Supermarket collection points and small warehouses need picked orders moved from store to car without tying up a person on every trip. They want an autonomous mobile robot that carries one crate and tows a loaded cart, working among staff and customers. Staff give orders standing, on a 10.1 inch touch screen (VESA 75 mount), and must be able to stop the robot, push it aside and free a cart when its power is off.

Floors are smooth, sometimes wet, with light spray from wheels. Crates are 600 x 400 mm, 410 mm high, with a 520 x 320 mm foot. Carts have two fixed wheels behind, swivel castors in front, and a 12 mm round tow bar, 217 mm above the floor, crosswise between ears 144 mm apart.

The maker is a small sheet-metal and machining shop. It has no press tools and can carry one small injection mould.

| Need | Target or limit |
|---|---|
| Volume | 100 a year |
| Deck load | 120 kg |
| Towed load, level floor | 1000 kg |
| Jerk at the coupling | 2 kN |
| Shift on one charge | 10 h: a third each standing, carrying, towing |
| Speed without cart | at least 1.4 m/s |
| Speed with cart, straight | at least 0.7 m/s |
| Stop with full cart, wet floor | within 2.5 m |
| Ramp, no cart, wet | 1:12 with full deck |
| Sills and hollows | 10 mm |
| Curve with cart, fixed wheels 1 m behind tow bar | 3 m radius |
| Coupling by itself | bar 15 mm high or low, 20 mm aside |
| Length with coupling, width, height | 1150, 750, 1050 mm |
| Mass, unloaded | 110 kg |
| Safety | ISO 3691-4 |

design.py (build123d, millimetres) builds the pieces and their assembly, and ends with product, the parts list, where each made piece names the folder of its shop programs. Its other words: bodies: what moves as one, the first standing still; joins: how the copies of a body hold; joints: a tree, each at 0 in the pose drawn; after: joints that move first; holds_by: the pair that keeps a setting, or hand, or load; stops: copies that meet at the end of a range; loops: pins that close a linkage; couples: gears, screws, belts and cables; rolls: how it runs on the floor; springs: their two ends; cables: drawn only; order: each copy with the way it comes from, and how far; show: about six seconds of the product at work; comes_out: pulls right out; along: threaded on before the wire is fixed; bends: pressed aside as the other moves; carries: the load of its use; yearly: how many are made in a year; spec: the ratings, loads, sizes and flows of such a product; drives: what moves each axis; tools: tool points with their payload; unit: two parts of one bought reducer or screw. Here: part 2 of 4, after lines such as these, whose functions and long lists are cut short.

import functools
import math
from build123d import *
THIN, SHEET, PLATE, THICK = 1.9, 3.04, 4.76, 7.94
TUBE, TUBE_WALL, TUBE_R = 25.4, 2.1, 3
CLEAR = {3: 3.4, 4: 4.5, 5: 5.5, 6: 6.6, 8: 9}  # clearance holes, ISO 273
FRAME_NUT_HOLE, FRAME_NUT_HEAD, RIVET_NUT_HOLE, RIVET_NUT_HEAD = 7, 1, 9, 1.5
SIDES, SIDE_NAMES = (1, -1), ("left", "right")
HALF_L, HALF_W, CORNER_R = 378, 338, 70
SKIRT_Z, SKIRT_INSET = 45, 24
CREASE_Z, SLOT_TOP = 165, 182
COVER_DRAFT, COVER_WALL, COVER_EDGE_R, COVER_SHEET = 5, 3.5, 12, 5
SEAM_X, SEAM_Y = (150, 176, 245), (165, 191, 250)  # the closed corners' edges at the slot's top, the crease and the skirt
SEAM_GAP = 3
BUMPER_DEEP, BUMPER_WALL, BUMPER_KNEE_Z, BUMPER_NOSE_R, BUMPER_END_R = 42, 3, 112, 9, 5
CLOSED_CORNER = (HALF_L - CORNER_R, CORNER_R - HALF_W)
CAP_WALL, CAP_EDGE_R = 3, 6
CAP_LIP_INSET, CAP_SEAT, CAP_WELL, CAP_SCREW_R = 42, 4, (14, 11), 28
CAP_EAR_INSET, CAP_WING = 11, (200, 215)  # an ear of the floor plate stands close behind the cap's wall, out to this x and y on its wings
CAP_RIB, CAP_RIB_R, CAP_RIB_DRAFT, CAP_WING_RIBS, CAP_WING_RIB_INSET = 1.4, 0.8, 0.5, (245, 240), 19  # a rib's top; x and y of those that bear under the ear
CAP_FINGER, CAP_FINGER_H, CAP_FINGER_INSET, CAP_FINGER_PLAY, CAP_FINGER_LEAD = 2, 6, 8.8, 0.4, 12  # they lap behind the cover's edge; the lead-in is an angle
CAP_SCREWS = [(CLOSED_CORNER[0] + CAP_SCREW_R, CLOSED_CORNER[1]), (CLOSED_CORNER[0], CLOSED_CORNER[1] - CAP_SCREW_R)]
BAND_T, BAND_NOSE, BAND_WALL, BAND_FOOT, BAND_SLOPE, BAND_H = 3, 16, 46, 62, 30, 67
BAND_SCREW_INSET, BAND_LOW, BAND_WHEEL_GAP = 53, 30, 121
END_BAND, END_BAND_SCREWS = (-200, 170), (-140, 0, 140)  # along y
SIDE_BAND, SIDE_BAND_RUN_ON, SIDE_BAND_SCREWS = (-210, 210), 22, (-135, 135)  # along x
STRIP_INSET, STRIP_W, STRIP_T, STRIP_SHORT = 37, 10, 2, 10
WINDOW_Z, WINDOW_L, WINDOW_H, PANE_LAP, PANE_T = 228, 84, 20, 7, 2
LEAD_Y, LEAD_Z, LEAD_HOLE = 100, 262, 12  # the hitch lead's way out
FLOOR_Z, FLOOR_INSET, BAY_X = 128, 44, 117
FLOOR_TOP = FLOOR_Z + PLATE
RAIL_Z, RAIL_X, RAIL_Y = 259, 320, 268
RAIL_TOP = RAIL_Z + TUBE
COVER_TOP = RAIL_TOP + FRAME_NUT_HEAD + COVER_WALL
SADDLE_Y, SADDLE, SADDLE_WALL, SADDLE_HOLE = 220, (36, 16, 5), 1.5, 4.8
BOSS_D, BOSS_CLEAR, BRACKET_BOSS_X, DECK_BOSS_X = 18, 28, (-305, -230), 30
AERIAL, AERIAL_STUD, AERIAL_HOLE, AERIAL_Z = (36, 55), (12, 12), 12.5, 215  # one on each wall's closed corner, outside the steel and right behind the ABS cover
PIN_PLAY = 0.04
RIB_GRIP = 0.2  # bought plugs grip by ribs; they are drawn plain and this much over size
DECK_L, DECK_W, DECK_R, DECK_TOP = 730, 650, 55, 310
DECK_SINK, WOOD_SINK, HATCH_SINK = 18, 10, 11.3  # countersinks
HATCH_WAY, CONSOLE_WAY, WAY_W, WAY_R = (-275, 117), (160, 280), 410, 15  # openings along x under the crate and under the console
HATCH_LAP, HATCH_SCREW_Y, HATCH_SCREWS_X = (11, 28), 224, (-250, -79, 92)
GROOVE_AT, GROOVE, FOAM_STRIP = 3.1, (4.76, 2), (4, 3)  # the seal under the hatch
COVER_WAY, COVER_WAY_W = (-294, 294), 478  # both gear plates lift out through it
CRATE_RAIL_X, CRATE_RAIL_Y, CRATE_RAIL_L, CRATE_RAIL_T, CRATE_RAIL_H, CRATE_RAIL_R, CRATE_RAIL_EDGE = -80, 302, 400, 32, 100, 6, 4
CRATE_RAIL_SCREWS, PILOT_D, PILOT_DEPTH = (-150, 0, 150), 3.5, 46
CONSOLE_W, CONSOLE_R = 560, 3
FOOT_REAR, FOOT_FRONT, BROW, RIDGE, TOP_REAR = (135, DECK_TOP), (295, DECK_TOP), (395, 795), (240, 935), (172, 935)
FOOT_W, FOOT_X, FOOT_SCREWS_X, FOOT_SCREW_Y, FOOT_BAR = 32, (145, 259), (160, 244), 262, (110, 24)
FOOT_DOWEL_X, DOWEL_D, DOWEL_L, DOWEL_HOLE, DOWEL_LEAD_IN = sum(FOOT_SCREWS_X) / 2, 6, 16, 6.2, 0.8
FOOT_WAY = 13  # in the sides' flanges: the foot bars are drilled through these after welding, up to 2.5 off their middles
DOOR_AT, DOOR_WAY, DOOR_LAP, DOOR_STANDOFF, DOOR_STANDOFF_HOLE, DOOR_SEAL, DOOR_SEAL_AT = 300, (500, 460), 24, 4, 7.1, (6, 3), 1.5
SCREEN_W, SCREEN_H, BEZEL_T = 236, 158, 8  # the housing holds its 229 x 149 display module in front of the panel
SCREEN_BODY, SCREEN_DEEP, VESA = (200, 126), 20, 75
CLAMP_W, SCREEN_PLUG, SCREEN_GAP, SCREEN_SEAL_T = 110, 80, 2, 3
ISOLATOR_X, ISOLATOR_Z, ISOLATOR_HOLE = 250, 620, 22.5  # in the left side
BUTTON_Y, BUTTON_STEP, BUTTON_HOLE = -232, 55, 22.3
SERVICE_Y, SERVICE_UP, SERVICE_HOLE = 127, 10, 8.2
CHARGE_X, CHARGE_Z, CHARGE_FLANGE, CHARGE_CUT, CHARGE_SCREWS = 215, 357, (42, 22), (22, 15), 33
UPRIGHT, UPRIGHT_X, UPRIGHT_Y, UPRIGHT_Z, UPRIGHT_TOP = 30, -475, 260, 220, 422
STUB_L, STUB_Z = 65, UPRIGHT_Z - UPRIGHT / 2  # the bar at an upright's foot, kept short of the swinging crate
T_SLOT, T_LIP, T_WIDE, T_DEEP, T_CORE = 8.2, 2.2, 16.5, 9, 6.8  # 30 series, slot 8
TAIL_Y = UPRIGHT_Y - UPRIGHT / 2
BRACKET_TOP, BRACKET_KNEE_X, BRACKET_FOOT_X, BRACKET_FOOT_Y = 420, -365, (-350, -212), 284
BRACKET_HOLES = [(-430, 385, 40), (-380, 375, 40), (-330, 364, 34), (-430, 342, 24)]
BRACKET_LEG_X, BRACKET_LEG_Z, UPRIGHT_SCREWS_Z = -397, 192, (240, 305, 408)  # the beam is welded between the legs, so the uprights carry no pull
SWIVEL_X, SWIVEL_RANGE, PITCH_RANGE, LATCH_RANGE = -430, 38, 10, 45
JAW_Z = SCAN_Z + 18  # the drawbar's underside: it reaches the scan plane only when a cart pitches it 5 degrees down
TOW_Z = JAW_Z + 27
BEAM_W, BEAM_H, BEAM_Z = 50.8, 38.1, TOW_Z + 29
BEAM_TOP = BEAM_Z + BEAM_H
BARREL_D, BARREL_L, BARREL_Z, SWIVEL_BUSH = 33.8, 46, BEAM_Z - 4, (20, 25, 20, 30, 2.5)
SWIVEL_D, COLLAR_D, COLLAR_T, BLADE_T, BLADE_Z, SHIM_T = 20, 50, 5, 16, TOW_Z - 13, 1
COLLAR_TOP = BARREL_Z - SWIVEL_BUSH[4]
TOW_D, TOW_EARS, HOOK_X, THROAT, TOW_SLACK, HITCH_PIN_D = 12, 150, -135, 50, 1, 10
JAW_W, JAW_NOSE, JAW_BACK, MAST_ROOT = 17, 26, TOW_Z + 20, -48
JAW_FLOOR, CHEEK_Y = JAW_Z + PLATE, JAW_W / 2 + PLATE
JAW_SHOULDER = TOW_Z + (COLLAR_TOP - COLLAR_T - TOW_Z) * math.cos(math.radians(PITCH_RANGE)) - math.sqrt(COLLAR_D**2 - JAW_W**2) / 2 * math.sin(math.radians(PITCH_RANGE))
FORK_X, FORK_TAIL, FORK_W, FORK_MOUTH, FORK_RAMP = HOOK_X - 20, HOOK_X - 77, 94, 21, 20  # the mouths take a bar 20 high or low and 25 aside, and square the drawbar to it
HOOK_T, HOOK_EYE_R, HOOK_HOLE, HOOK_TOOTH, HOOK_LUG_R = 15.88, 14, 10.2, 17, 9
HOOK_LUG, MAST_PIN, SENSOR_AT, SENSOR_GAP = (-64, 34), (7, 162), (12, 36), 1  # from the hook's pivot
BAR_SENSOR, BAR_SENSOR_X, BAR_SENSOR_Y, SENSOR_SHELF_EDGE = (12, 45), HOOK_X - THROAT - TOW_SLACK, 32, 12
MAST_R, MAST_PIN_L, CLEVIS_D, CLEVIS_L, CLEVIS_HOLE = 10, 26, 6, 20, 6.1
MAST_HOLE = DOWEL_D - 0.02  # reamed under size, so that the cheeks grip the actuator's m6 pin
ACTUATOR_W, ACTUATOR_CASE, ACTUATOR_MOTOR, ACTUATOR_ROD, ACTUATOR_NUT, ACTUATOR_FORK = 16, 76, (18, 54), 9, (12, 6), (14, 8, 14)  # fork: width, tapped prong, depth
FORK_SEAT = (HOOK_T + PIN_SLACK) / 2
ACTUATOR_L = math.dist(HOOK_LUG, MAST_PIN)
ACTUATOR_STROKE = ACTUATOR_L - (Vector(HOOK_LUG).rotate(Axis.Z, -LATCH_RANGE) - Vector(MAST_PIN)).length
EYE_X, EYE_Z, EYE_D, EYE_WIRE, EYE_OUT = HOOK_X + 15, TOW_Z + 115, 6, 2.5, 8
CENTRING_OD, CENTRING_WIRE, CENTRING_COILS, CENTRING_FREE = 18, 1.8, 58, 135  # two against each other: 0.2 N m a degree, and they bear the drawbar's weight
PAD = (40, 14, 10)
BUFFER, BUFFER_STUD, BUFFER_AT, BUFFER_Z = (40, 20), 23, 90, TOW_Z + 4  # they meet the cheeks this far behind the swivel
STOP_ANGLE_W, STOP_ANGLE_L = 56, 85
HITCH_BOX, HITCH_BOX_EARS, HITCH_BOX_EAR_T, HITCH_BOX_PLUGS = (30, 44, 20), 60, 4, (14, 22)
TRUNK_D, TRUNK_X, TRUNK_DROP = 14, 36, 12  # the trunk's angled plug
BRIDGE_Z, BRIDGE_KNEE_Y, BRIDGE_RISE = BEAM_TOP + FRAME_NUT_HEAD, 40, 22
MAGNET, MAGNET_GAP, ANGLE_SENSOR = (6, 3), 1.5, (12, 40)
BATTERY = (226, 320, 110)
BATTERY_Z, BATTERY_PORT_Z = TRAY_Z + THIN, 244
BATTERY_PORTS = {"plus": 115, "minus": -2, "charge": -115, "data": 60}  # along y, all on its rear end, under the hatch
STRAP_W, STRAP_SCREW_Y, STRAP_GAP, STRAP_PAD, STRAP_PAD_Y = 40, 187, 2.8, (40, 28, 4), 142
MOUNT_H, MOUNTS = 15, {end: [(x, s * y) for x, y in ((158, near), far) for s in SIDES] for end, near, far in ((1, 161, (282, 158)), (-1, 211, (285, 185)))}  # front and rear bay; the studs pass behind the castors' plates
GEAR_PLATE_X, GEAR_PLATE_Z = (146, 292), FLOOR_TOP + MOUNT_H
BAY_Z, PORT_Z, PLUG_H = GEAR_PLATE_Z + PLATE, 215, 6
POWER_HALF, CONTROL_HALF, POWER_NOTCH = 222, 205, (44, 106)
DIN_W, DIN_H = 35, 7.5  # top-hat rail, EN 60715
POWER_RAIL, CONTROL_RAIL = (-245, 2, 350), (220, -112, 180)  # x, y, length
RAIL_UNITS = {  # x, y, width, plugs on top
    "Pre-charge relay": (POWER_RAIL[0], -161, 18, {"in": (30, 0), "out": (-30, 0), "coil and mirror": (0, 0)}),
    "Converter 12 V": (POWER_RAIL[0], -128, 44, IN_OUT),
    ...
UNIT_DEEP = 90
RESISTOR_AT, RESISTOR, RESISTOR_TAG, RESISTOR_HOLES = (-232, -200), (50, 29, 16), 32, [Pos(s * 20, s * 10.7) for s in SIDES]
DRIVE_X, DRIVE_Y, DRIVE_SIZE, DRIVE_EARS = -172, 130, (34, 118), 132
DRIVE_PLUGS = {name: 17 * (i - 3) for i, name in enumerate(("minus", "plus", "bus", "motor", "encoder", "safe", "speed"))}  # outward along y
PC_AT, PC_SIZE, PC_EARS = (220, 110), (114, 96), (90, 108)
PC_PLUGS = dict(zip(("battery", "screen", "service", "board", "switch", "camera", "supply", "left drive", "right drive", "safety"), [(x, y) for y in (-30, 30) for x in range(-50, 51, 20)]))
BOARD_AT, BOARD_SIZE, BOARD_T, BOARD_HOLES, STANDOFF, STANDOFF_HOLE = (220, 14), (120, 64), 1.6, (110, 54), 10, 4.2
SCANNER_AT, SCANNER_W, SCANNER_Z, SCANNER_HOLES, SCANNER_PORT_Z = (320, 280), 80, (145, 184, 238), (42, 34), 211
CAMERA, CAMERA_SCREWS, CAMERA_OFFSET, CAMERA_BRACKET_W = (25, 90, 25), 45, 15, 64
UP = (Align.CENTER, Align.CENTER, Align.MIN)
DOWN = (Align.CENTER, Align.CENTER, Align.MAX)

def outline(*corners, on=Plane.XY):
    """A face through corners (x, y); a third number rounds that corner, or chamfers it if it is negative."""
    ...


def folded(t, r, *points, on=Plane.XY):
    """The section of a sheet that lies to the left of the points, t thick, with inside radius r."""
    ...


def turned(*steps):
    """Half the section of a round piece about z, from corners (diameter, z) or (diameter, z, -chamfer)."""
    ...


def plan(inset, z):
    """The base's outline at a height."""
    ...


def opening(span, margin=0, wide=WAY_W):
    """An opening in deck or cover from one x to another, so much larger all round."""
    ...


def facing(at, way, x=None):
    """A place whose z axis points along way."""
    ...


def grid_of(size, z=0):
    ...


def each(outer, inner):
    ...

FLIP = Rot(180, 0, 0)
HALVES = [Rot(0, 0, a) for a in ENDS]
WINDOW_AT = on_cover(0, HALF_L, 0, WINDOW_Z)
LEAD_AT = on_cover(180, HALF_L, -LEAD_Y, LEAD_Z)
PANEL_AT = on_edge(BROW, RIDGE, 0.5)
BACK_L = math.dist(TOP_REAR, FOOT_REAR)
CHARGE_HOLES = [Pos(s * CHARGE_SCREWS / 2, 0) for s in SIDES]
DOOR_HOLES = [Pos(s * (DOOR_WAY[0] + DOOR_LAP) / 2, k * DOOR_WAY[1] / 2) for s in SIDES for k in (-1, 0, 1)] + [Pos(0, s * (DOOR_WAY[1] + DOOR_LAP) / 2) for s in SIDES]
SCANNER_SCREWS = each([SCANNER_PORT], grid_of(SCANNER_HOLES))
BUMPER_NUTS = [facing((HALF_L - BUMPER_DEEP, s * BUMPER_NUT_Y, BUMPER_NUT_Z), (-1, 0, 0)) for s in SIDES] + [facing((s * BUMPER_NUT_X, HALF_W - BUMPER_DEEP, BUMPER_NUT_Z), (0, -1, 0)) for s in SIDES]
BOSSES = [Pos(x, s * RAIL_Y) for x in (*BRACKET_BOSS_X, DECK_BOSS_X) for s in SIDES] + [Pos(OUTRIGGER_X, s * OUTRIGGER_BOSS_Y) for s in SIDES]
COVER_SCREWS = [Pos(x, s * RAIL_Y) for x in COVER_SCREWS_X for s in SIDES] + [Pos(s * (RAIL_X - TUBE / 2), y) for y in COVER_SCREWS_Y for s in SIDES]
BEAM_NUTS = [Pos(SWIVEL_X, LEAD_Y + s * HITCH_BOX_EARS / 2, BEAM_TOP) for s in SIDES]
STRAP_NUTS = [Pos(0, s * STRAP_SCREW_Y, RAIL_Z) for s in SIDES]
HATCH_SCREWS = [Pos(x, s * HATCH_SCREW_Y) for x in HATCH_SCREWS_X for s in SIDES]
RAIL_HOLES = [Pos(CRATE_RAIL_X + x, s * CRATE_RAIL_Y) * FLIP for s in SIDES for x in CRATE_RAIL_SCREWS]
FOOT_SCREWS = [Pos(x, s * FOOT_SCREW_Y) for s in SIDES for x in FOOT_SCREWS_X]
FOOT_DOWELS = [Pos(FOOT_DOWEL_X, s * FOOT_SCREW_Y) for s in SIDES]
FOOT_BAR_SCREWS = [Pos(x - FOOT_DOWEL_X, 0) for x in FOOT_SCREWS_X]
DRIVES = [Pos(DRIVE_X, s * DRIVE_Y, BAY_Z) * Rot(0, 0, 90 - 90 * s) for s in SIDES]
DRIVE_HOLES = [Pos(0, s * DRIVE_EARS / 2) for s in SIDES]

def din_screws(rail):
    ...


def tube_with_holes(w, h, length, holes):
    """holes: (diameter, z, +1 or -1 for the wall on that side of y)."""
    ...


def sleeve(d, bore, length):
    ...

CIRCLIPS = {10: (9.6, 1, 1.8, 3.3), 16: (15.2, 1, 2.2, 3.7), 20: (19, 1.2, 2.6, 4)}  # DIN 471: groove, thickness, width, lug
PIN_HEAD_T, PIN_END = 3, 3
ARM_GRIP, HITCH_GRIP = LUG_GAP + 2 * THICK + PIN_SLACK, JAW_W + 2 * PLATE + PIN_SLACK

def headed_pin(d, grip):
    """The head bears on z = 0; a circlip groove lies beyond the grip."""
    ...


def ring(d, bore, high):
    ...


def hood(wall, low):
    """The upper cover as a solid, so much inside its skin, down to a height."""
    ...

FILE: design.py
def make_upper_cover():
    with BuildPart() as cover:
        add(hood(0, CREASE_Z))
        add(hood(COVER_WALL, CREASE_Z - 10), mode=Mode.SUBTRACT)
        with BuildPart(mode=Mode.PRIVATE) as slot:  # the scanner slot along the front and the left side
            extrude(outline((-SEAM_X[1], CREASE_Z), (HALF_L + 1, CREASE_Z), (HALF_L + 1, SLOT_TOP), (-SEAM_X[0], SLOT_TOP), on=Plane.XZ), amount=HALF_L, both=True)
            extrude(outline((-SEAM_Y[1], CREASE_Z), (HALF_W + 1, CREASE_Z), (HALF_W + 1, SLOT_TOP), (-SEAM_Y[0], SLOT_TOP), on=Plane.YZ), amount=2 * HALF_L, both=True, mode=Mode.INTERSECT)
        with Locations(*HALVES):
            add(slot.part, mode=Mode.SUBTRACT)
        with BuildSketch(Plane.XY.offset(COVER_TOP)):
            with Locations(*BOSSES):
                Circle(BOSS_CLEAR / 2)
            with Locations(*COVER_SCREWS):
                Circle(CLEAR[6] / 2)
            add(opening(COVER_WAY, wide=COVER_WAY_W))
        extrude(amount=-2 * COVER_WALL, mode=Mode.SUBTRACT)
        with BuildSketch(Plane.YZ.offset(WINDOW_AT.position.X)):
            with Locations((0, WINDOW_Z)):
                SlotOverall(WINDOW_L, WINDOW_H)
        extrude(amount=2 * COVER_WALL, both=True, mode=Mode.SUBTRACT)
        with Locations(LEAD_AT):
            Cylinder(LEAD_HOLE / 2, 4 * COVER_WALL, mode=Mode.SUBTRACT)
    return cover.part


def make_window():
    with BuildPart() as pane:
        with BuildSketch():
            SlotOverall(WINDOW_L + 2 * PANE_LAP, WINDOW_H + 2 * PANE_LAP)
        extrude(amount=PANE_T)
    return pane.part


def seam_planes(gap):
    """The slanted seams of the bumper at the front left, so far inside it, looking into it."""
    rise = CREASE_Z - SKIRT_Z
    return [Plane((-SEAM_X[1], 0, CREASE_Z), z_dir=(rise, 0, SEAM_X[1] - SEAM_X[2])).offset(gap), Plane((0, -SEAM_Y[1], CREASE_Z), z_dir=(0, rise, SEAM_Y[1] - SEAM_Y[2])).offset(gap)]


def bumper_body(wall):
    """The bumper as a solid, so much inside its skin."""
    lean = SKIRT_INSET / (BUMPER_KNEE_Z - SKIRT_Z)
    out, back, slant = CORNER_R - wall, CORNER_R - BUMPER_DEEP + wall, wall * math.hypot(1, lean)
    section = outline((out, FLOOR_TOP - wall, BUMPER_NOSE_R - wall), (back, FLOOR_TOP - wall, 6 - wall), (back, SKIRT_Z + wall, 6 - wall),
                      (CORNER_R - SKIRT_INSET - slant + lean * wall, SKIRT_Z + wall, 8 - wall), (out, BUMPER_KNEE_Z + (slant - wall) / lean, 25 - wall), on=Plane.XZ)
    corner = Pos(HALF_L - CORNER_R, HALF_W - CORNER_R)
    with BuildPart() as body:
        revolve(corner * section, Axis(corner.position, (0, 0, 1)), 90)
        extrude(corner * section, amount=2 * HALF_W, dir=(0, -1, 0))
        extrude(corner * Rot(0, 0, 90) * section, amount=2 * HALF_L, dir=(-1, 0, 0))
        for plane in seam_planes(SEAM_GAP + wall):
            split(bisect_by=plane)
            fillet(body.faces().filter_by(plane).edges(), BUMPER_END_R - wall)
    return body.part


def make_bumper():
    with BuildPart() as bumper:
        add(bumper_body(0))
        add(bumper_body(BUMPER_WALL), mode=Mode.SUBTRACT)
        with Locations(*BUMPER_NUTS):
            Hole(RIVET_NUT_HOLE / 2, 2 * BUMPER_WALL)
    return bumper.part


CAP_TOP = CREASE_Z - 0.6


def cap_bowl(wall):
    """The skirt below the crease as a solid, so much inside its skin."""
    with BuildPart() as bowl:
        extrude(plan(wall, CAP_TOP), amount=SKIRT_Z + wall - CAP_TOP, taper=math.degrees(math.atan(SKIRT_INSET / (CREASE_Z - SKIRT_Z))))
        fillet(bowl.edges().group_by(Axis.Z)[0], CAP_EDGE_R - wall)
    return bowl.part


def cap_wells():
    """Room for the screws, open from below."""
    seat = FLOOR_Z - CAP_SEAT
    with BuildPart() as well:
        revolve(turned((0, SKIRT_Z), (CAP_WELL[0], SKIRT_Z), (CAP_WELL[1], seat, 0.8), (CLEAR[5], seat), (CLEAR[5], FLOOR_Z), (0, FLOOR_Z)))
    return [Pos(*at) * well.part for at in CAP_SCREWS]


def cap_ribs():
    """Ribs that tie the posts to the wall and to each other, a rib under each wing, and the fingers on the rim; each, but for the one between the posts, lies along x of its place."""
    front, diagonal, side = (Pos(CLOSED_CORNER) * Rot(0, 0, turn) for turn in (0, -45, -90))

    def on_wings(x, y):
        return [Pos(x - CLOSED_CORNER[0], 0) * side, Pos(0, -y - CLOSED_CORNER[1]) * front]

    under_ear = [(CAP_LIP_INSET, [front, side]), (CAP_WING_RIB_INSET, on_wings(*CAP_WING_RIBS))]
    with BuildPart() as room:
        add(cap_bowl(CAP_WALL / 2))
        extrude(plan(COVER_WALL + CAP_FINGER_PLAY, CAP_TOP), amount=CAP_FINGER_H, taper=CAP_FINGER_LEAD)
    with BuildPart() as ribs:
        for thick, top, inset, places in [(CAP_RIB, FLOOR_Z, *row) for row in under_ear] + [(CAP_FINGER, CAP_TOP + CAP_FINGER_H, CAP_FINGER_INSET, [front, diagonal, side, *on_wings(*CAP_WING)])]:
            with BuildSketch(Plane.XY.offset(top)):
                with Locations(*each(places, [Pos(CORNER_R, 0)])):
                    Rectangle(inset, thick, align=(Align.MAX, Align.CENTER))
            extrude(amount=SKIRT_Z - top, taper=-CAP_RIB_DRAFT)
        add(room.part, mode=Mode.INTERSECT)
        with BuildSketch(Plane.XY.offset(FLOOR_Z)):
            with Locations(diagonal * Pos(math.dist(*CAP_SCREWS) / 2, 0)):
                Rectangle(CAP_RIB, math.dist(*CAP_SCREWS))
        extrude(amount=SKIRT_Z + CAP_WALL - FLOOR_Z, taper=-CAP_RIB_DRAFT)
    return ribs.part


def make_corner_cap():
    """The foot of the closed corner at the front right; it parts from the cover along the crease."""
    with BuildPart() as cap:
        add(cap_bowl(0))
        add(cap_bowl(CAP_WALL), mode=Mode.SUBTRACT)
        extrude(plan(CAP_LIP_INSET, SKIRT_Z), amount=2 * CAP_WALL, mode=Mode.SUBTRACT)
        side, front = seam_planes(0)
        split(bisect_by=Plane((-side.origin.X, 0, CREASE_Z), z_dir=(side.z_dir.X, 0, -side.z_dir.Z)))
        split(bisect_by=front, keep=Keep.BOTTOM)
        foot, top = (d + 2 * CAP_WALL for d in CAP_WELL)
        boss = turned((0, SKIRT_Z), (foot + 5, SKIRT_Z), (foot + 5, SKIRT_Z + CAP_WALL), (foot, SKIRT_Z + CAP_WALL, 2), (top, FLOOR_Z), (0, FLOOR_Z))
        for at in CAP_SCREWS:
            revolve(Pos(*at) * boss, Axis((*at, 0), (0, 0, 1)))
        add(cap_ribs())
        fillet(cap.edges(Select.NEW).filter_by(lambda root: root.length > 0.8 * (FLOOR_Z - SKIRT_Z)), CAP_RIB_R)  # the roots of the posts' ribs
        add(cap_wells(), mode=Mode.SUBTRACT)
    return cap.part


BAND_TIP = BAND_NOSE + 2 * BAND_T - 2 * BAND_T / math.tan(math.radians(BAND_SLOPE / 2))  # where its foot and its slope would meet


def light_band(span, screws, wheel_gap=0, run_on=0):
    """Opal diffuser along x; y = 0 is the base's widest outline, and the LED bar lies in its fold."""
    knee = (BAND_WALL - BAND_TIP) * math.tan(math.radians(BAND_SLOPE))
    with BuildPart() as band:
        extrude(folded(BAND_T, BAND_T, (-BAND_FOOT, 0), (-BAND_TIP, 0), (-BAND_WALL, knee), (-BAND_WALL, BAND_H), on=Plane.YZ.offset(span[0])), amount=span[1] + run_on - span[0])
        with BuildSketch():
            with Locations(*[(x, -BAND_SCREW_INSET) for x in screws]):
                Circle(CLEAR[4] / 2)
            if wheel_gap:
                with Locations((0, -BAND_FOOT)):
                    RectangleRounded(2 * wheel_gap, 2 * (BAND_FOOT - BAND_WALL - BAND_T), 4)
        extrude(amount=BAND_T, mode=Mode.SUBTRACT)
        if run_on:
            extrude(outline((span[1], BAND_LOW, 3), (HALF_L, BAND_LOW), (HALF_L, BAND_H), (span[1], BAND_H), on=Plane.XZ), amount=BAND_FOOT, mode=Mode.SUBTRACT)
    return band.part


def make_end_light_band():
    return light_band([-y for y in END_BAND[::-1]], END_BAND_SCREWS)


def make_side_light_band():
    return light_band(SIDE_BAND, SIDE_BAND_SCREWS, BAND_WHEEL_GAP, SIDE_BAND_RUN_ON)


def led_strip(span):
    with BuildPart() as strip:
        Box(span[1] - span[0] - 2 * STRIP_SHORT, STRIP_W, STRIP_T, align=UP)
    return strip.part


# ---------------------------------------------------------------- Deck and console


def make_deck():
    with BuildPart() as deck:
        with BuildSketch():
            RectangleRounded(DECK_L, DECK_W, DECK_R)
            add([opening(HATCH_WAY), opening(CONSOLE_WAY)], mode=Mode.SUBTRACT)
            with Locations(*HATCH_SCREWS):
                Circle(5 / 2, mode=Mode.SUBTRACT)  # M5
            with Locations(*BOSSES):
                Circle(CLEAR[8] / 2, mode=Mode.SUBTRACT)
            with Locations(*FOOT_SCREWS):
                Circle(CLEAR[6] / 2, mode=Mode.SUBTRACT)
            with Locations(*FOOT_DOWELS):
                Circle(DOWEL_D / 2, mode=Mode.SUBTRACT)  # H7
        extrude(amount=THICK)
        with Locations(*[Pos(0, 0, THICK) * at for at in BOSSES[4:]]):
            CounterSinkHole(CLEAR[8] / 2, DECK_SINK / 2, counter_sink_angle=90)  # ISO 10642 M8
        with Locations(*RAIL_HOLES):
            CounterSinkHole(CLEAR[5] / 2, WOOD_SINK / 2, counter_sink_angle=90)
    return deck.part


def border(span, margin, wide, high, way=WAY_W):
    """A band round an opening, so far from its edge."""
    with BuildPart() as band:
        with BuildSketch():
            add(opening(span, margin + wide, way))
            add(opening(span, margin, way), mode=Mode.SUBTRACT)
        extrude(amount=high)
    return band.part


def make_hatch():
    """Gives the way to the battery and the power gear; its screws stand outside the seal's groove."""
    with BuildPart() as lid:
        with BuildSketch():
            with Locations((sum(HATCH_WAY) / 2, 0)):
                RectangleRounded(HATCH_WAY[1] - HATCH_WAY[0] + 2 * HATCH_LAP[0], WAY_W + 2 * HATCH_LAP[1], WAY_R)
        extrude(amount=PLATE)
        add(border(HATCH_WAY, GROOVE_AT, *GROOVE), mode=Mode.SUBTRACT)
        with Locations(*each([Pos(0, 0, PLATE)], HATCH_SCREWS)):
            CounterSinkHole(CLEAR[5] / 2, HATCH_SINK / 2, counter_sink_angle=90)  # ISO 10642 M5
    return lid.part


def make_hatch_seal():
    """At its free height; the groove's floor is z = FOAM_STRIP[1]."""
    return border(HATCH_WAY, GROOVE_AT + (GROOVE[0] - FOAM_STRIP[0]) / 2, *FOAM_STRIP)


def make_crate_rail():
    with BuildPart() as rail:
        with BuildSketch(Plane.XZ):
            RectangleRounded(CRATE_RAIL_L, CRATE_RAIL_H, CRATE_RAIL_R, align=(Align.CENTER, Align.MIN))
        extrude(amount=CRATE_RAIL_T / 2, both=True)
        fillet(rail.faces().filter_by(Plane.XZ).edges(), CRATE_RAIL_EDGE)
        with Locations(*[(x, 0) for x in CRATE_RAIL_SCREWS]):
            Cylinder(PILOT_D / 2, PILOT_DEPTH, align=UP, mode=Mode.SUBTRACT)
    return rail.part


INNER_W = CONSOLE_W - 2 * THIN
FRONT_LIFT = 0.4  # the leaning panels end this far above the deck


def make_console_shell():
    """Front, sloping panel and top, from one sheet."""
    with BuildPart() as shell:
        extrude(folded(THIN, CONSOLE_R, FOOT_FRONT, BROW, RIDGE, TOP_REAR, on=Plane.XZ), amount=INNER_W / 2, both=True)
        with BuildSketch(Plane(PANEL_AT)):
            RectangleRounded(SCREEN_BODY[0] + 1, SCREEN_BODY[1] + 1, 2)
            with Locations(*[(BUTTON_Y, k * BUTTON_STEP) for k in (-1, 0, 1)]):
                Circle(BUTTON_HOLE / 2)
            with Locations((SERVICE_Y, SERVICE_UP)):
                Circle(SERVICE_HOLE / 2)
        extrude(amount=-THIN, mode=Mode.SUBTRACT)
    return shell.part


def make_console_back():
    """In the plane of the rear face, about the door's middle."""
    with BuildPart() as back:
        with BuildSketch():
            with Locations((0, FRONT_LIFT - DOOR_AT)):
                Rectangle(INNER_W, BACK_L - THIN - FRONT_LIFT, align=(Align.CENTER, Align.MIN))
            RectangleRounded(*DOOR_WAY, WAY_R, mode=Mode.SUBTRACT)
            with Locations(*DOOR_HOLES):
                Circle(DOOR_STANDOFF_HOLE / 2, mode=Mode.SUBTRACT)
        extrude(amount=-THIN)
    return back.part


def make_console_door():
    """Gives the way to the control gear and the console's plugs."""
    with BuildPart() as door:
        with BuildSketch():
            RectangleRounded(DOOR_WAY[0] + 2 * DOOR_LAP, DOOR_WAY[1] + 2 * DOOR_LAP, 12)
            with Locations(*DOOR_HOLES):
                Circle(CLEAR[4] / 2, mode=Mode.SUBTRACT)
        extrude(amount=THIN)
    return door.part


def console_side():
    """The left one, without its fittings' holes; its outer face is y = 0."""
    root, edge = DECK_TOP + 4 * THIN, CONSOLE_R + THIN
    notch = [(FOOT_X[0] - THIN, DECK_TOP), (FOOT_X[0] - THIN, root), (FOOT_X[1] + THIN, root), (FOOT_X[1] + THIN, DECK_TOP)]
    with BuildPart() as side:
        extrude(outline(FOOT_REAR, *notch, FOOT_FRONT, (*BROW, edge), (*RIDGE, edge), (*TOP_REAR, 1), on=Plane.XZ), amount=THIN)
        extrude(folded(THIN, CONSOLE_R, (-FOOT_W, DECK_TOP), (0, DECK_TOP), (0, root), on=Plane.YZ.offset(FOOT_X[0])), amount=FOOT_X[1] - FOOT_X[0])
        with Locations(*[(x, FOOT_SCREW_Y - CONSOLE_W / 2, DECK_TOP) for x in (*FOOT_SCREWS_X, FOOT_DOWEL_X)]):
            Cylinder(FOOT_WAY / 2, 4 * THIN, mode=Mode.SUBTRACT)
    return side.part


def make_left_console_side():
    with BuildPart() as side:
        add(console_side())
        with Locations(facing((ISOLATOR_X, 0, ISOLATOR_Z), (0, 1, 0))):
            Hole(ISOLATOR_HOLE / 2)
    return side.part


def make_right_console_side():
    with BuildPart() as side:
        add(console_side())
        mirror(about=Plane.XZ, mode=Mode.REPLACE)
        with BuildSketch(Plane.XZ):
            with Locations((CHARGE_X, CHARGE_Z)):
                RectangleRounded(*CHARGE_CUT, 1)
                with Locations(*CHARGE_HOLES):
                    Circle(CLEAR[3] / 2)
        extrude(amount=-THIN, mode=Mode.SUBTRACT)
    return side.part


def make_foot_bar():
    """Welded on a side's foot; it takes a dowel and two screws that come up through the deck. One jig drills both bars of the welded console."""
    with BuildPart() as bar:
        with BuildSketch():
            RectangleRounded(*FOOT_BAR, 3)
            with Locations(*FOOT_BAR_SCREWS):
                Circle(6 / 2, mode=Mode.SUBTRACT)  # M6
        extrude(amount=THICK)
        with Locations(FLIP):
            CounterSinkHole(DOWEL_HOLE / 2, DOWEL_HOLE / 2 + DOWEL_LEAD_IN, counter_sink_angle=90)
    return bar.part


def make_screen_seal():
    with BuildPart() as seal:
        with BuildSketch():
            RectangleRounded(SCREEN_W - 2, SCREEN_H - 2, 3)
            RectangleRounded(SCREEN_W - 14, SCREEN_H - 14, 3, mode=Mode.SUBTRACT)
        extrude(amount=SCREEN_SEAL_T)
    return seal.part


def make_screen_clamp():
    """Screwed to the screen's back (VESA 75), its legs press on the panel from behind."""
    half, back, toe = SCREEN_H / 2 + THIN, -SCREEN_DEEP - THIN, -SCREEN_GAP - THIN
    with BuildPart() as clamp:
        extrude(folded(THIN, THIN, (-half, toe), (-half, back), (half, back), (half, toe), on=Plane.YZ), amount=CLAMP_W / 2, both=True)
        with Locations(*grid_of((VESA, VESA))):
            Hole(CLEAR[4] / 2)
    return clamp.part


def make_screen():
    with BuildPart() as screen:
        with BuildSketch():
            RectangleRounded(SCREEN_W, SCREEN_H, 4)
        extrude(amount=BEZEL_T)
        chamfer(screen.edges().group_by(Axis.Z)[-1], 1)
        with Locations((0, 0, BEZEL_T)):
            Box(217, 136, 1, mode=Mode.SUBTRACT)  # the 10.1 inch glass
        with BuildSketch():
            RectangleRounded(*SCREEN_BODY, 3)
        extrude(amount=-SCREEN_DEEP)
        with Locations(*grid_of((VESA, VESA), -SCREEN_DEEP)):
            Cylinder(4 / 2, 8, align=UP, mode=Mode.SUBTRACT)
        with Locations((SCREEN_PLUG, 0, -SCREEN_DEEP)):
            Box(16, 24, PLUG_H, align=DOWN)
    return screen.part


# Panel controls seat on z = 0.
BUTTON_D, BUTTON_DEEP = 22, 47
BUTTON_SEAL, SERVICE_SEAL, PANEL_SEAL_T, PANEL_SEAL_SEAT = 27, 12, 1, 0.8  # flat rings, squeezed in a recess under each collar


def seal_recess(neck, seal):
    return [(neck, PANEL_SEAL_SEAT), (seal + 1, PANEL_SEAL_SEAT), (seal + 1, 0)]


def button_body(collar, high, socket):
    with BuildPart() as body:
        revolve(turned((0, -13), (BUTTON_D, -13), *seal_recess(BUTTON_D, BUTTON_SEAL), (collar, 0), (collar, high, -0.8), (socket, high), (socket, high - 7), (0, high - 7)))
    return body.part


def make_stop_head():
    with BuildPart() as head:
        revolve(turned((0, 9), (18, 9), (18, 20), (30, 20, 1.5), (30, 39, 9.5), (0, 39)))
    return head.part


def button_cap(d, high):
    with BuildPart() as cap:
        revolve(turned((0, high - 3), (d, high - 3), (d, high, 0.8), (0, high)))
    return cap.part


def make_button_nut():
    with BuildPart() as nut:
        add(ring(29, BUTTON_D, 6))
        with PolarLocations(29 / 2, 12):
            Hole(1.4)
    return nut.part


def make_contact_block():
    with BuildPart() as block:
        with Locations((0, 0, -13)):
            Box(29.5, 29.5, 6, align=DOWN)
            with GridLocations(10, 0, 2, 1):
                Box(9.7, 38, BUTTON_DEEP - 13, align=DOWN)
        with Locations(*grid_of((10, 28), -BUTTON_DEEP)):
            Hole(3, 2)  # terminal screws
    return block.part


def make_service_socket():
    with BuildPart() as socket:
        revolve(turned((0, -14), (8, -14), *seal_recess(8, SERVICE_SEAL), (14, 0), (14, 3), (12, 3), (12, 5), (14, 5), (14, 15, 2), (0, 15)))  # with its cap on
    return socket.part


def make_charge_socket():
    with BuildPart() as socket:
        with BuildSketch():
            RectangleRounded(*CHARGE_FLANGE, 4)
            with Locations(*CHARGE_HOLES):
                Circle(CLEAR[3] / 2, mode=Mode.SUBTRACT)
        extrude(amount=3)
        with BuildSketch():
            RectangleRounded(CHARGE_CUT[0] - 0.6, CHARGE_CUT[1] - 0.6, 1.5)
        extrude(amount=-26)
        with Locations((-5, 0, 3), (5, 0, 3)):
            Box(7, 9, 14, align=DOWN, mode=Mode.SUBTRACT)  # the two poles
    return socket.part


# ---------------------------------------------------------------- Tail frame and hitch


def upright_section():
    half = UPRIGHT / 2
    slot = [(half + 1, T_SLOT / 2), (half - T_LIP, T_SLOT / 2), (half - T_LIP, T_WIDE / 2), (half - 5, T_WIDE / 2), (half - T_DEEP, T_WIDE / 2 - 4)]
    with BuildSketch() as section:
        RectangleRounded(UPRIGHT, UPRIGHT, 2)
        Circle(T_CORE / 2, mode=Mode.SUBTRACT)
        with PolarLocations(0, 4):
            add(outline(*slot, *[(x, -y) for x, y in slot[::-1]]), mode=Mode.SUBTRACT)
    return section.sketch


def make_upright():
    with BuildPart() as upright:
        extrude(upright_section(), amount=UPRIGHT_TOP - UPRIGHT_Z)
    return upright.part


def make_upright_foot():
    with BuildPart() as stub:
        extrude(upright_section(), amount=STUB_L)
    return stub.part


def make_upright_cap():
    with BuildPart() as cap:
        with BuildSketch():
            RectangleRounded(UPRIGHT, UPRIGHT, 2)
        extrude(amount=3)
        Cylinder((T_CORE + RIB_GRIP) / 2, 8, align=DOWN)
    return cap.part


def make_slot_nut():
    """Bears under the slot's lips at z = 0; the slot runs along y."""
    with BuildPart() as nut:
        extrude(outline((-3.9, 2), (-3.9, 0), (-6.75, 0), (-6.75, -3.2), (-4.2, -6), (4.2, -6), (6.75, -3.2), (6.75, 0), (3.9, 0), (3.9, 2), on=Plane.XZ), amount=10, both=True)
        Hole(6 / 2)
    return nut.part


def make_left_tail_bracket():
    """The upright lies against y = 0, and the beam is welded to its leg."""
    rear, (heel, toe), root = UPRIGHT_X - UPRIGHT / 2, BRACKET_FOOT_X, DECK_TOP + 2.5 * PLATE
    with BuildPart() as bracket:
        with BuildSketch(Plane.XZ):
            add(outline((rear, BRACKET_LEG_Z, 4), (BRACKET_LEG_X, BRACKET_LEG_Z, 30), (BRACKET_LEG_X, root, 20), (toe, root), (toe, root + 12, 6), (BRACKET_KNEE_X, BRACKET_TOP, 20), (rear, BRACKET_TOP, 4)))
            for x, z, d in BRACKET_HOLES:
                with Locations((x, z)):
                    Circle(d / 2, mode=Mode.SUBTRACT)
            with Locations(*[(UPRIGHT_X, z) for z in (STUB_Z, *UPRIGHT_SCREWS_Z)]):
                Circle(CLEAR[6] / 2, mode=Mode.SUBTRACT)
            with Locations((UPRIGHT_X, EYE_Z)):
                Circle(5 / 2, mode=Mode.SUBTRACT)  # M5
        extrude(amount=PLATE)
        extrude(folded(PLATE, PLATE, (-PLATE, root), (-PLATE, DECK_TOP), (BRACKET_FOOT_Y - TAIL_Y, DECK_TOP), on=Plane.YZ.offset(heel)), amount=toe - heel)
        with Locations(*[(x, RAIL_Y - TAIL_Y, DECK_TOP) for x in BRACKET_BOSS_X]):
            Hole(CLEAR[8] / 2)
    return bracket.part


def make_right_tail_bracket():
    with BuildPart() as bracket:
        add(make_left_tail_bracket())
        mirror(about=Plane.XZ, mode=Mode.REPLACE)
    return bracket.part


BEAM_L = 2 * (TAIL_Y - PLATE)


def make_beam():
    return tube_with_holes(BEAM_W, BEAM_H, BEAM_L, [(BARREL_D + 0.2, 0, wall) for wall in SIDES] + [(FRAME_NUT_HOLE, -at.position.Y, 1) for at in BEAM_NUTS])


def make_stop_angle():
    """Welded askew under the beam; a buffer sits on its flange, y = 0, about the origin."""
    top = BEAM_Z - BUFFER_Z
    with BuildPart() as angle:
        extrude(folded(PLATE, PLATE, (STOP_ANGLE_L, top), (0, top), (0, -BUFFER[0] / 2), on=Plane.YZ), amount=STOP_ANGLE_W / 2, both=True)
        with Locations(facing((0, 0, 0), (0, -1, 0))):
            Hole(CLEAR[8] / 2)
    return angle.part


def make_buffer():
    """Its steel plate seats on z = 0."""
    d, high = BUFFER
    with BuildPart() as buffer:
        revolve(turned((0, -BUFFER_STUD), (8, -BUFFER_STUD, -0.6), (8, 0), (d, 0), (d, high, 2), (0, high)))
    return buffer.part


def make_swivel_barrel():
    return sleeve(BARREL_D, SWIVEL_BUSH[1], BARREL_L)


SWIVEL_GRIP = BARREL_L + 2 * SWIVEL_BUSH[4] + SHIM_T
SWIVEL_GROOVE = (SWIVEL_GRIP, SWIVEL_GRIP + CIRCLIPS[SWIVEL_D][1] + 0.1)


def make_swivel_pin():
    """z = 0 is the collar's top; the drawbar is pinned to the blade below it."""
    groove, (near, far), shank = CIRCLIPS[SWIVEL_D][0], SWIVEL_GROOVE, SWIVEL_D - PIN_PLAY
    low, end = BLADE_Z - COLLAR_TOP, far + PIN_END
    with BuildPart() as pin:
        revolve(turned((0, low), (COLLAR_D, low, -1), (COLLAR_D, 0, -0.5), (shank, 0), (shank, near), (groove, near), (groove, far), (shank, far), (shank, end, -1), (0, end)))
        with Locations(*[(0, s * (BLADE_T + COLLAR_D) / 2, -COLLAR_T) for s in SIDES]):
            Box(COLLAR_D, COLLAR_D, COLLAR_D, align=DOWN, mode=Mode.SUBTRACT)
        with Locations(facing((0, 0, TOW_Z - COLLAR_TOP), (0, 1, 0))):
            Hole(HITCH_PIN_D / 2)  # H7
    return pin.part


MAST_AT, LUG_AT = ((HOOK_X + x, TOW_Z + z) for x, z in (MAST_PIN, HOOK_LUG))
MOUTH_X = HOOK_X - THROAT + TOW_D / 2 + TOW_SLACK  # the floor of the fork's mouths

def make_drawbar_cheek():
    """Drawn in x and height about the swivel; its mast takes the actuator and a centring spring."""
    x, z = MAST_AT
    with BuildPart() as cheek:
        with BuildSketch():
            add(outline((JAW_NOSE, JAW_Z, 4), (JAW_NOSE, JAW_SHOULDER, 1), (-JAW_NOSE, JAW_SHOULDER, 2), (-JAW_NOSE - 8, JAW_BACK, 4), (MAST_ROOT, JAW_BACK, 6), (x + 2 * MAST_R, BEAM_TOP, 60),
                        (x + MAST_R, z + MAST_R, MAST_R - 1), (x - MAST_R, z + MAST_R, MAST_R - 1), (x - MAST_R, JAW_BACK, 8), (FORK_X, JAW_BACK), (FORK_X, JAW_Z)))
            with Locations((0, TOW_Z), (HOOK_X, TOW_Z)):
                Circle(HITCH_PIN_D / 2, mode=Mode.SUBTRACT)  # H7
            for at, d in ((MAST_AT, MAST_HOLE), ((EYE_X, EYE_Z), 5), ((HOOK_X + SENSOR_AT[0], TOW_Z + SENSOR_AT[1]), 8)):  # reamed under size, M5 and M8 x 1
                with Locations(at):
                    Circle(d / 2, mode=Mode.SUBTRACT)
        extrude(amount=PLATE / 2, both=True)
    return cheek.part


def make_drawbar_floor():
    with BuildPart() as floor:
        with Locations((FORK_X, 0)):
            Box(JAW_NOSE - 4 - FORK_X, JAW_W, PLATE, align=(Align.MIN, Align.CENTER, Align.MIN))
    return floor.part


def make_drawbar_fork():
    """About the tow bar's height. The ramps of its two mouths lead the bar in, and the hook passes through the notch in its back."""
    half, gap = FORK_W / 2, TOW_D / 2 + TOW_SLACK
    lip = [(FORK_TAIL, FORK_MOUTH), (FORK_TAIL + FORK_RAMP, gap, 8), (MOUTH_X, gap, gap - 2)]
    with BuildPart() as fork:
        extrude(folded(PLATE, PLATE, (FORK_TAIL, -half), (FORK_X, -half), (FORK_X, half), (FORK_TAIL, half)), amount=TOW_Z - JAW_Z, both=True)
        extrude(outline(*[(x, -z, *r) for x, z, *r in lip], *lip[::-1], on=Plane.XZ), amount=FORK_W, both=True, mode=Mode.SUBTRACT)
        with BuildSketch(Plane.YZ.offset(FORK_X)):
            with Locations((0, 2)):
                RectangleRounded(JAW_W, FORK_W, 1.5, align=(Align.CENTER, Align.MIN))
        extrude(amount=-PLATE, mode=Mode.SUBTRACT)
    return fork.part


def make_sensor_shelf():
    """About the bar sensor; it is welded across the top of the fork's left corner."""
    edge, front, side = SENSOR_SHELF_EDGE, FORK_X - BAR_SENSOR_X, FORK_W / 2 - BAR_SENSOR_Y
    with BuildPart() as shelf:
        with BuildSketch():
            add(outline((-edge, -edge, 4), (front, -edge, 2), (front, side, 2 * PLATE), (-edge, side, 2)))
            Circle(BAR_SENSOR[0] / 2, mode=Mode.SUBTRACT)  # M12 x 1
        extrude(amount=PLATE)
    return shelf.part


def make_pitch_pad():
    with BuildPart() as pad:
        with BuildSketch():
            RectangleRounded(*PAD[:2], 2)
        extrude(amount=PAD[2])
    return pad.part


def make_hook():
    """Drawn in x and height about its pivot, which lies on the line of pull. Its flag leaves the sensor as soon as the tooth lifts 4."""
    tooth, roof, (x, z), flag, top = -THROAT - TOW_D / 2 - TOW_SLACK, TOW_D / 2 + 2, HOOK_LUG, SENSOR_AT[0] - 2, SENSOR_AT[1] + 6
    with BuildPart() as hook:
        with BuildSketch():
            add(outline((0, 2 - HOOK_EYE_R), (-18, 5, 4), (-36, roof, 10), (tooth, roof, 2), (tooth, -HOOK_TOOTH, -4), (tooth - 10, -HOOK_TOOTH, 3), (x - HOOK_LUG_R, roof, 20),
                        (x - HOOK_LUG_R, z + HOOK_LUG_R, HOOK_LUG_R - 1), (x + HOOK_LUG_R - 2, z + HOOK_LUG_R, HOOK_LUG_R - 1), (-40, 27, 20), (flag, HOOK_EYE_R, 4), (flag, top, 1.5), (flag + 11, top, 2), (flag + 11, 20, 10), (11, -7)))
            Circle(HOOK_EYE_R)
            Circle(HOOK_HOLE / 2, mode=Mode.SUBTRACT)
            with Locations(HOOK_LUG):
                Circle(CLEVIS_HOLE / 2, mode=Mode.SUBTRACT)
        extrude(amount=HOOK_T / 2, both=True)
    return hook.part


def make_hitch_pin():
    return headed_pin(HITCH_PIN_D, HITCH_GRIP)


# The actuator hangs from its pin at the origin, along +z, run right out; its motor and screw are undrawn
NUT_END = ACTUATOR_CASE - ACTUATOR_NUT[1]


def make_actuator_case():
    half, (deep, long), (nut, high) = ACTUATOR_W / 2, ACTUATOR_MOTOR, ACTUATOR_NUT
    with BuildPart() as case:
        extrude(outline((-half, -half, half - 1), (half + deep, -half, 3), (half + deep, long - half, 3), (half, long - half), (half, ACTUATOR_CASE), (-half, ACTUATOR_CASE), on=Plane.XZ), amount=half, both=True)
        with Locations(facing((0, 0, 0), (0, 1, 0))):
            Hole(CLEVIS_HOLE / 2)
        start = NUT_END - high - ACTUATOR_STROKE
        revolve(turned((0, start), (nut + 0.1, start), (nut + 0.1, NUT_END), (ACTUATOR_ROD + 0.1, NUT_END), (ACTUATOR_ROD + 0.1, ACTUATOR_CASE), (0, ACTUATOR_CASE)), mode=Mode.SUBTRACT)
    return case.part


def make_actuator_rod():
    (nut, high), (wide, prong, deep) = ACTUATOR_NUT, ACTUATOR_FORK
    root, tip = ACTUATOR_L - deep - 4, ACTUATOR_L + wide / 2
    with BuildPart() as rod:
        extrude(outline((-wide / 2, root), (wide / 2, root), (wide / 2, tip, wide / 2 - 1), (-wide / 2, tip, wide / 2 - 1), on=Plane.XZ.offset(-prong - FORK_SEAT)), amount=prong + CLEVIS_L, dir=(0, -1, 0))
        with Locations((0, 0, ACTUATOR_L - deep)):
            Box(wide, 2 * FORK_SEAT, 2 * deep, align=UP, mode=Mode.SUBTRACT)
        with Locations(facing((0, 0, ACTUATOR_L), (0, -1, 0))):
            Hole(5 / 2)  # M5
            Cylinder(CLEVIS_HOLE / 2, CLEVIS_L, align=UP, mode=Mode.SUBTRACT)
        revolve(turned((0, NUT_END - high), (nut, NUT_END - high), (nut, NUT_END), (ACTUATOR_ROD, NUT_END), (ACTUATOR_ROD, root), (0, root)))
    return rod.part


def make_fork_screw():
    """ISO 7379; its shoulder seats on z = 0. With it taken out, the hook lifts by hand."""
    shank, top = CLEVIS_D - PIN_PLAY, CLEVIS_L + 4.5
    with BuildPart() as part:
        revolve(turned((0, -9.5), (5, -9.5, -0.5), (5, -2.4), (3.9, -2.4), (3.9, 0), (shank, 0), (shank, CLEVIS_L), (10, CLEVIS_L), (10, top, -0.4), (0, top)))
        with BuildSketch(Plane.XY.offset(top)):
            RegularPolygon(3 / 2, 6, major_radius=False)
        extrude(amount=-2.4, mode=Mode.SUBTRACT)
    return part.part


def make_spring_eye():
    """Its collar bears on z = 0."""
    with BuildPart() as eye:
        revolve(turned((0, -5), (5, -5, -0.5), (5, 0), (10, 0), (10, 2), (5, 4), (0, 4)))
        with Locations(facing((0, 0, EYE_OUT), (1, 0, 0))):
            Torus((EYE_D + EYE_WIRE) / 2, EYE_WIRE / 2)
    return eye.part


EYE_CROWN = EYE_OUT + (EYE_D + EYE_WIRE) / 2
EYE_PAIRS = [(Vector(SWIVEL_X + EYE_X, s * (CHEEK_Y + EYE_CROWN), EYE_Z), Vector(UPRIGHT_X, s * (TAIL_Y - PLATE - EYE_CROWN), EYE_Z)) for s in SIDES]
HOOKED_AT = (EYE_WIRE + CENTRING_WIRE) / 2 + 0.1  # a spring's hook lies behind the crown of its eye
CENTRING_ENDS = [[a + (a - b).normalized() * HOOKED_AT for a, b in (pair, pair[::-1])] for pair in EYE_PAIRS]
CENTRING_L = math.dist(*CENTRING_ENDS[0])


def make_centring_spring():
    return ring(CENTRING_OD, CENTRING_OD - 2 * CENTRING_WIRE, CENTRING_L)


def barrel_sensor(d, length):
    """It senses at z = 0."""
    with BuildPart() as sensor:
        revolve(turned((0, 0), (d, 0, -0.4), (d, length - 5), (d - 2, length - 5), (d - 2, length), (0, length)))
    return sensor.part


def make_sensor_bridge():
    """Lies on the beam's rivet nuts at z = 0, and holds the angle sensor over the swivel pin."""
    wide = HITCH_BOX[0]
    with BuildPart() as bridge:
        extrude(folded(SHEET, SHEET, (-wide / 2, BRIDGE_RISE), (BRIDGE_KNEE_Y, BRIDGE_RISE), (BRIDGE_KNEE_Y, 0), (LEAD_Y + HITCH_BOX_EARS / 2 + 8, 0), on=Plane.YZ), amount=wide / 2, both=True)
        Hole(ANGLE_SENSOR[0] / 2)  # M12 x 1
        with Locations(*[(0, at.position.Y) for at in BEAM_NUTS]):
            Hole(CLEAR[5] / 2)
    return bridge.part


def make_hitch_box():
    """With its plugs in; the trunk's plug turns down in front of the beam."""
    wide, _, high = HITCH_BOX
    with BuildPart() as box:
        with BuildSketch():
            RectangleRounded(wide, HITCH_BOX_EARS + 14, 5)
            with GridLocations(0, HITCH_BOX_EARS, 1, 2):
                Circle(CLEAR[5] / 2, mode=Mode.SUBTRACT)
        extrude(amount=HITCH_BOX_EAR_T)
        Box(*HITCH_BOX, align=UP)
        with Locations(*grid_of(HITCH_BOX_PLUGS, high)):
            Cylinder(5, PLUG_H, align=UP)
        with Locations(facing((0, 0, high / 2 + 1), (1, 0, 0))):
            Cylinder(TRUNK_D / 2, TRUNK_X + TRUNK_D / 2, align=UP)
        with Locations((TRUNK_X, 0, high / 2)):
            Cylinder(TRUNK_D / 2 - 1, TRUNK_DROP, align=DOWN)
    return box.part


# ---------------------------------------------------------------- Electrics


def gear_plate(end, half, tapped, clinched=(), notch=None):
    """end: +1 in the front bay, -1 in the rear; tapped: the places of each thread size."""
    with BuildPart() as plate:
        with BuildSketch():
            with Locations((end * sum(GEAR_PLATE_X) / 2, 0)):
                RectangleRounded(GEAR_PLATE_X[1] - GEAR_PLATE_X[0], 2 * half, 5)
            with Locations(*[(end * x, y) for x, y in MOUNTS[end]]):
                Circle(CLEAR[4] / 2, mode=Mode.SUBTRACT)
            for d, places in tapped.items():
                with Locations(*places):
                    Circle(d / 2, mode=Mode.SUBTRACT)
            if clinched:
                with Locations(*clinched):
                    Circle(STANDOFF_HOLE / 2, mode=Mode.SUBTRACT)
            if notch:
                with Locations((end * GEAR_PLATE_X[0], 0)):
                    RectangleRounded(2 * notch[0], notch[1], 10, mode=Mode.SUBTRACT)  # the motor cables rise here
        extrude(amount=PLATE)
    return plate.part


def make_power_plate():
    return gear_plate(-1, POWER_HALF, {4: din_screws(POWER_RAIL) + [Pos(0, 0, -BAY_Z) * at for at in each(DRIVES, DRIVE_HOLES)], 3: each([Pos(*RESISTOR_AT)], RESISTOR_HOLES)}, notch=POWER_NOTCH)


def make_control_plate():
    return gear_plate(1, CONTROL_HALF, {4: din_screws(CONTROL_RAIL) + each([Pos(*PC_AT)], grid_of(PC_EARS))}, each([Pos(*BOARD_AT)], grid_of(BOARD_HOLES)))


def din_rail(rail):
    with BuildPart() as part:
        extrude(folded(1, 0.8, (-DIN_W / 2, DIN_H - 1), (-13.5, DIN_H - 1), (-13.5, 0), (13.5, 0), (13.5, DIN_H - 1), (DIN_W / 2, DIN_H - 1), on=Plane.XZ), amount=rail[2] / 2, both=True)
        with Locations(*din_screws((0, 0, rail[2]))):
            Hole(CLEAR[4] / 2)
    return part.part


def rail_unit(name):
    """A bought unit that clips on the rail, with its plugs in; z = 0 is the rail's foot."""
    _, _, wide, plugs = RAIL_UNITS[name]
    top, half = PORT_Z - BAY_Z - PLUG_H, UNIT_DEEP / 2
    claw = [(DIN_W / 2, DIN_H), (DIN_W / 2, DIN_H - 1), (DIN_W / 2 - 0.7, DIN_H - 1), (DIN_W / 2 + 1, 3), (half, 3, 2), (half, top - 14), (half - 4, top - 14), (half - 4, top, 2)]
    with BuildPart() as unit:
        extrude(outline(*claw, *[(-x, *rest) for x, *rest in claw[::-1]], on=Plane.XZ), amount=wide / 2, both=True)
        with Locations(*[(x, y, top) for x, y in plugs.values()]):
            Box(12, 12, PLUG_H, align=UP)
        with Locations(*[(s * half, 0, z) for s in SIDES for z in (14, 22, 30)]):
            Box(3, wide - 10, 3, mode=Mode.SUBTRACT)  # vents
    return unit.part


def eared_box(size, ears, holes, plugs):
    """A bought unit that is screwed down by its flange, with its plugs in."""
    top = PORT_Z - BAY_Z - PLUG_H
    with BuildPart() as unit:
        with BuildSketch():
            RectangleRounded(size[0], ears + 10, 3)
            with Locations(*holes):
                Circle(CLEAR[4] / 2, mode=Mode.SUBTRACT)
        extrude(amount=2)
        Box(*size, top, align=UP)
        with Locations(*[(s * size[0] / 2, 0, z) for s in SIDES for z in range(10, int(top) - 5, 8)]):
            Box(6, size[1], 4, mode=Mode.SUBTRACT)  # cooling ribs
        with Locations(*[(x, y, top) for x, y in plugs]):
            Box(13, 13, PLUG_H, align=UP)
    return unit.part


def make_servo_drive():
    return eared_box(DRIVE_SIZE, DRIVE_EARS, DRIVE_HOLES, [(0, y) for y in DRIVE_PLUGS.values()])


def make_computer():
    return eared_box(PC_SIZE, PC_EARS[1], grid_of(PC_EARS), PC_PLUGS.values())


def make_aerial():
    """Its sealed foot seats on z = 0, and its lead leaves through the stud."""
    (d, high), (stud, long) = AERIAL, AERIAL_STUD
    with BuildPart() as aerial:
        revolve(turned((0, -long), (stud, -long, -0.5), (stud, 0), (d, 0), (d, 6), (d - 8, high, 10), (0, high)))
    return aerial.part


def make_pre_charge_resistor():
    """In a ribbed aluminium case, with a solder tag at each end."""
    long, wide, high = RESISTOR
    with BuildPart() as resistor:
        with BuildSketch():
            RectangleRounded(long, wide, 2)
            with Locations(*RESISTOR_HOLES):
                Circle(CLEAR[3] / 2, mode=Mode.SUBTRACT)
        extrude(amount=2)
        Box(long, high - 1, high, align=UP)
        with Locations((0, 0, high)):
            with GridLocations(0, 4, 1, 3):
                Box(long, 2, 3, mode=Mode.SUBTRACT)
        with Locations((0, 0, high / 2)):
            Box(2 * RESISTOR_TAG + 6, 4, 2, align=DOWN)
    return resistor.part


def make_light_board():
    with BuildPart() as board:
        with BuildSketch():
            Rectangle(*BOARD_SIZE)
            with Locations(*grid_of(BOARD_HOLES)):
                Circle(3.2 / 2, mode=Mode.SUBTRACT)
        extrude(amount=BOARD_T)
    return board.part


def make_battery():
    with BuildPart() as battery:
        Box(*BATTERY, align=UP)
        fillet(battery.edges(), 4)
        with Locations(*[(-BATTERY[0] / 2, y, BATTERY_PORT_Z - BATTERY_Z) for y in BATTERY_PORTS.values()]):
            Box(4, 24, 18)  # keyed sockets
        with Locations(*[(0, s * 110, BATTERY[2]) for s in SIDES]):
            Box(100, 30, 24, mode=Mode.SUBTRACT)  # grips
    return battery.part


def make_battery_strap():
    top, foot, leg, end = BATTERY_Z + BATTERY[2] + STRAP_GAP, RAIL_Z + RIVET_NUT_HEAD, BATTERY[1] / 2 + 2, STRAP_SCREW_Y + 11
    half = [(-end, foot), (-leg, foot), (-leg, top)]
    with BuildPart() as strap:
        extrude(folded(THIN, THIN, *half, *[(-y, z) for y, z in half[::-1]], on=Plane.YZ), amount=STRAP_W / 2, both=True)
        with Locations(*STRAP_NUTS):
            Hole(CLEAR[6] / 2)
    return strap.part


def make_strap_pad():
    with BuildPart() as pad:
        Box(*STRAP_PAD, align=UP)
    return pad.part


def make_saddle():
    """Its barbed stem points along +z; the cables pass along x."""
    wide, high, thick = SADDLE
    with BuildPart() as saddle:
        with BuildSketch(Plane.YZ):
            with Locations((0, -high / 2)):
                RectangleRounded(wide, high, 3)
                RectangleRounded(wide - 2 * SADDLE_WALL, high - 2 * SADDLE_WALL, 3 - SADDLE_WALL, mode=Mode.SUBTRACT)
        extrude(amount=thick / 2, both=True)
        revolve(turned((0, 0), (SADDLE_HOLE, 0), (SADDLE_HOLE, TUBE_WALL), (SADDLE_HOLE + 1, TUBE_WALL), (2, TUBE_WALL + 5), (0, TUBE_WALL + 5)))
    return saddle.part


def make_scanner_body():
    """Its back is x = 0."""
    with BuildPart() as body:
        half = SCANNER_W / 2
        extrude(outline((0, -half, 3), (SCANNER_W, -half, half - 1), (SCANNER_W, half, half - 1), (0, half, 3), on=Plane.XY.offset(SCANNER_Z[1])), amount=SCANNER_Z[2] - SCANNER_Z[1])
        with Locations(*SCANNER_SCREWS):
            Hole(5 / 2, 10)
        with Locations(*[facing((0, s * 5.5, SCANNER_PORT_Z), (-1, 0, 0)) for s in SIDES]):
            Cylinder(5, 10, align=UP)  # plugs
    return body.part


def make_scanner_optics():
    with BuildPart() as optics:
        revolve(turned((0, SCANNER_Z[0]), (SCANNER_W - 14, SCANNER_Z[0], 3), (SCANNER_W - 2, SCANNER_Z[1]), (0, SCANNER_Z[1])))
    return optics.part


def make_camera():
    """Its back is x = 0."""
    with BuildPart() as camera:
        with BuildSketch(Plane.YZ):
            SlotOverall(CAMERA[1], CAMERA[2])
        extrude(amount=CAMERA[0])
        with Locations(*[facing((CAMERA[0], y, 0), (1, 0, 0)) for y in (-30, -10, 10, 30)]):
            Hole(4, 1)  # lenses and projector
        with Locations(*[facing((0, s * CAMERA_SCREWS / 2, 0), (-1, 0, 0)) for s in SIDES]):
            Hole(3 / 2, 6)
    return camera.part


def make_camera_bracket():
    """Lies on the front tie's rivet nuts at x = 0."""
    top, step, low = RAIL_TOP - 3, RAIL_Z - 6, WINDOW_Z - 12
    with BuildPart() as bracket:
        extrude(folded(THIN, THIN, (0, top), (0, step), (CAMERA_OFFSET, step), (CAMERA_OFFSET, low), on=Plane.XZ), amount=CAMERA_BRACKET_W / 2, both=True)
        for d, z in ((CLEAR[5], RAIL_Z + TUBE / 2), (CLEAR[3], WINDOW_Z)):
            with Locations(*[facing((0, s * CAMERA_SCREWS / 2, z), (1, 0, 0)) for s in SIDES]):
                Hole(d / 2)
    return bracket.part


ISOLATOR_DEEP, ISOLATOR_NECK = 38, 6


def make_isolator():
    with BuildPart() as body:
        Cylinder(BUTTON_D / 2, 2 * ISOLATOR_NECK)
        with Locations((0, 0, -THIN)):
            Box(44, 40, ISOLATOR_DEEP - THIN, align=DOWN)
        Box(6, 20, ISOLATOR_NECK + 18, align=UP)  # handle
    return body.part


def grommet(hole, bore, panel):
    with BuildPart() as part:
        revolve(turned((bore, 2), (hole + 5, 2, 0.8), (hole + 5, 0), (hole, 0), (hole, -panel), (hole + 1.6, -panel), (hole - 0.4, -panel - 2), (bore, -panel - 2)))
    return part.part


def make_mount():
    with BuildPart() as mount:
        revolve(turned((0, -8), (4, -8, -0.4), (4, 0), (15, 0), (15, MOUNT_H), (4, MOUNT_H), (4, MOUNT_H - 6), (0, MOUNT_H - 6)))
    return mount.part
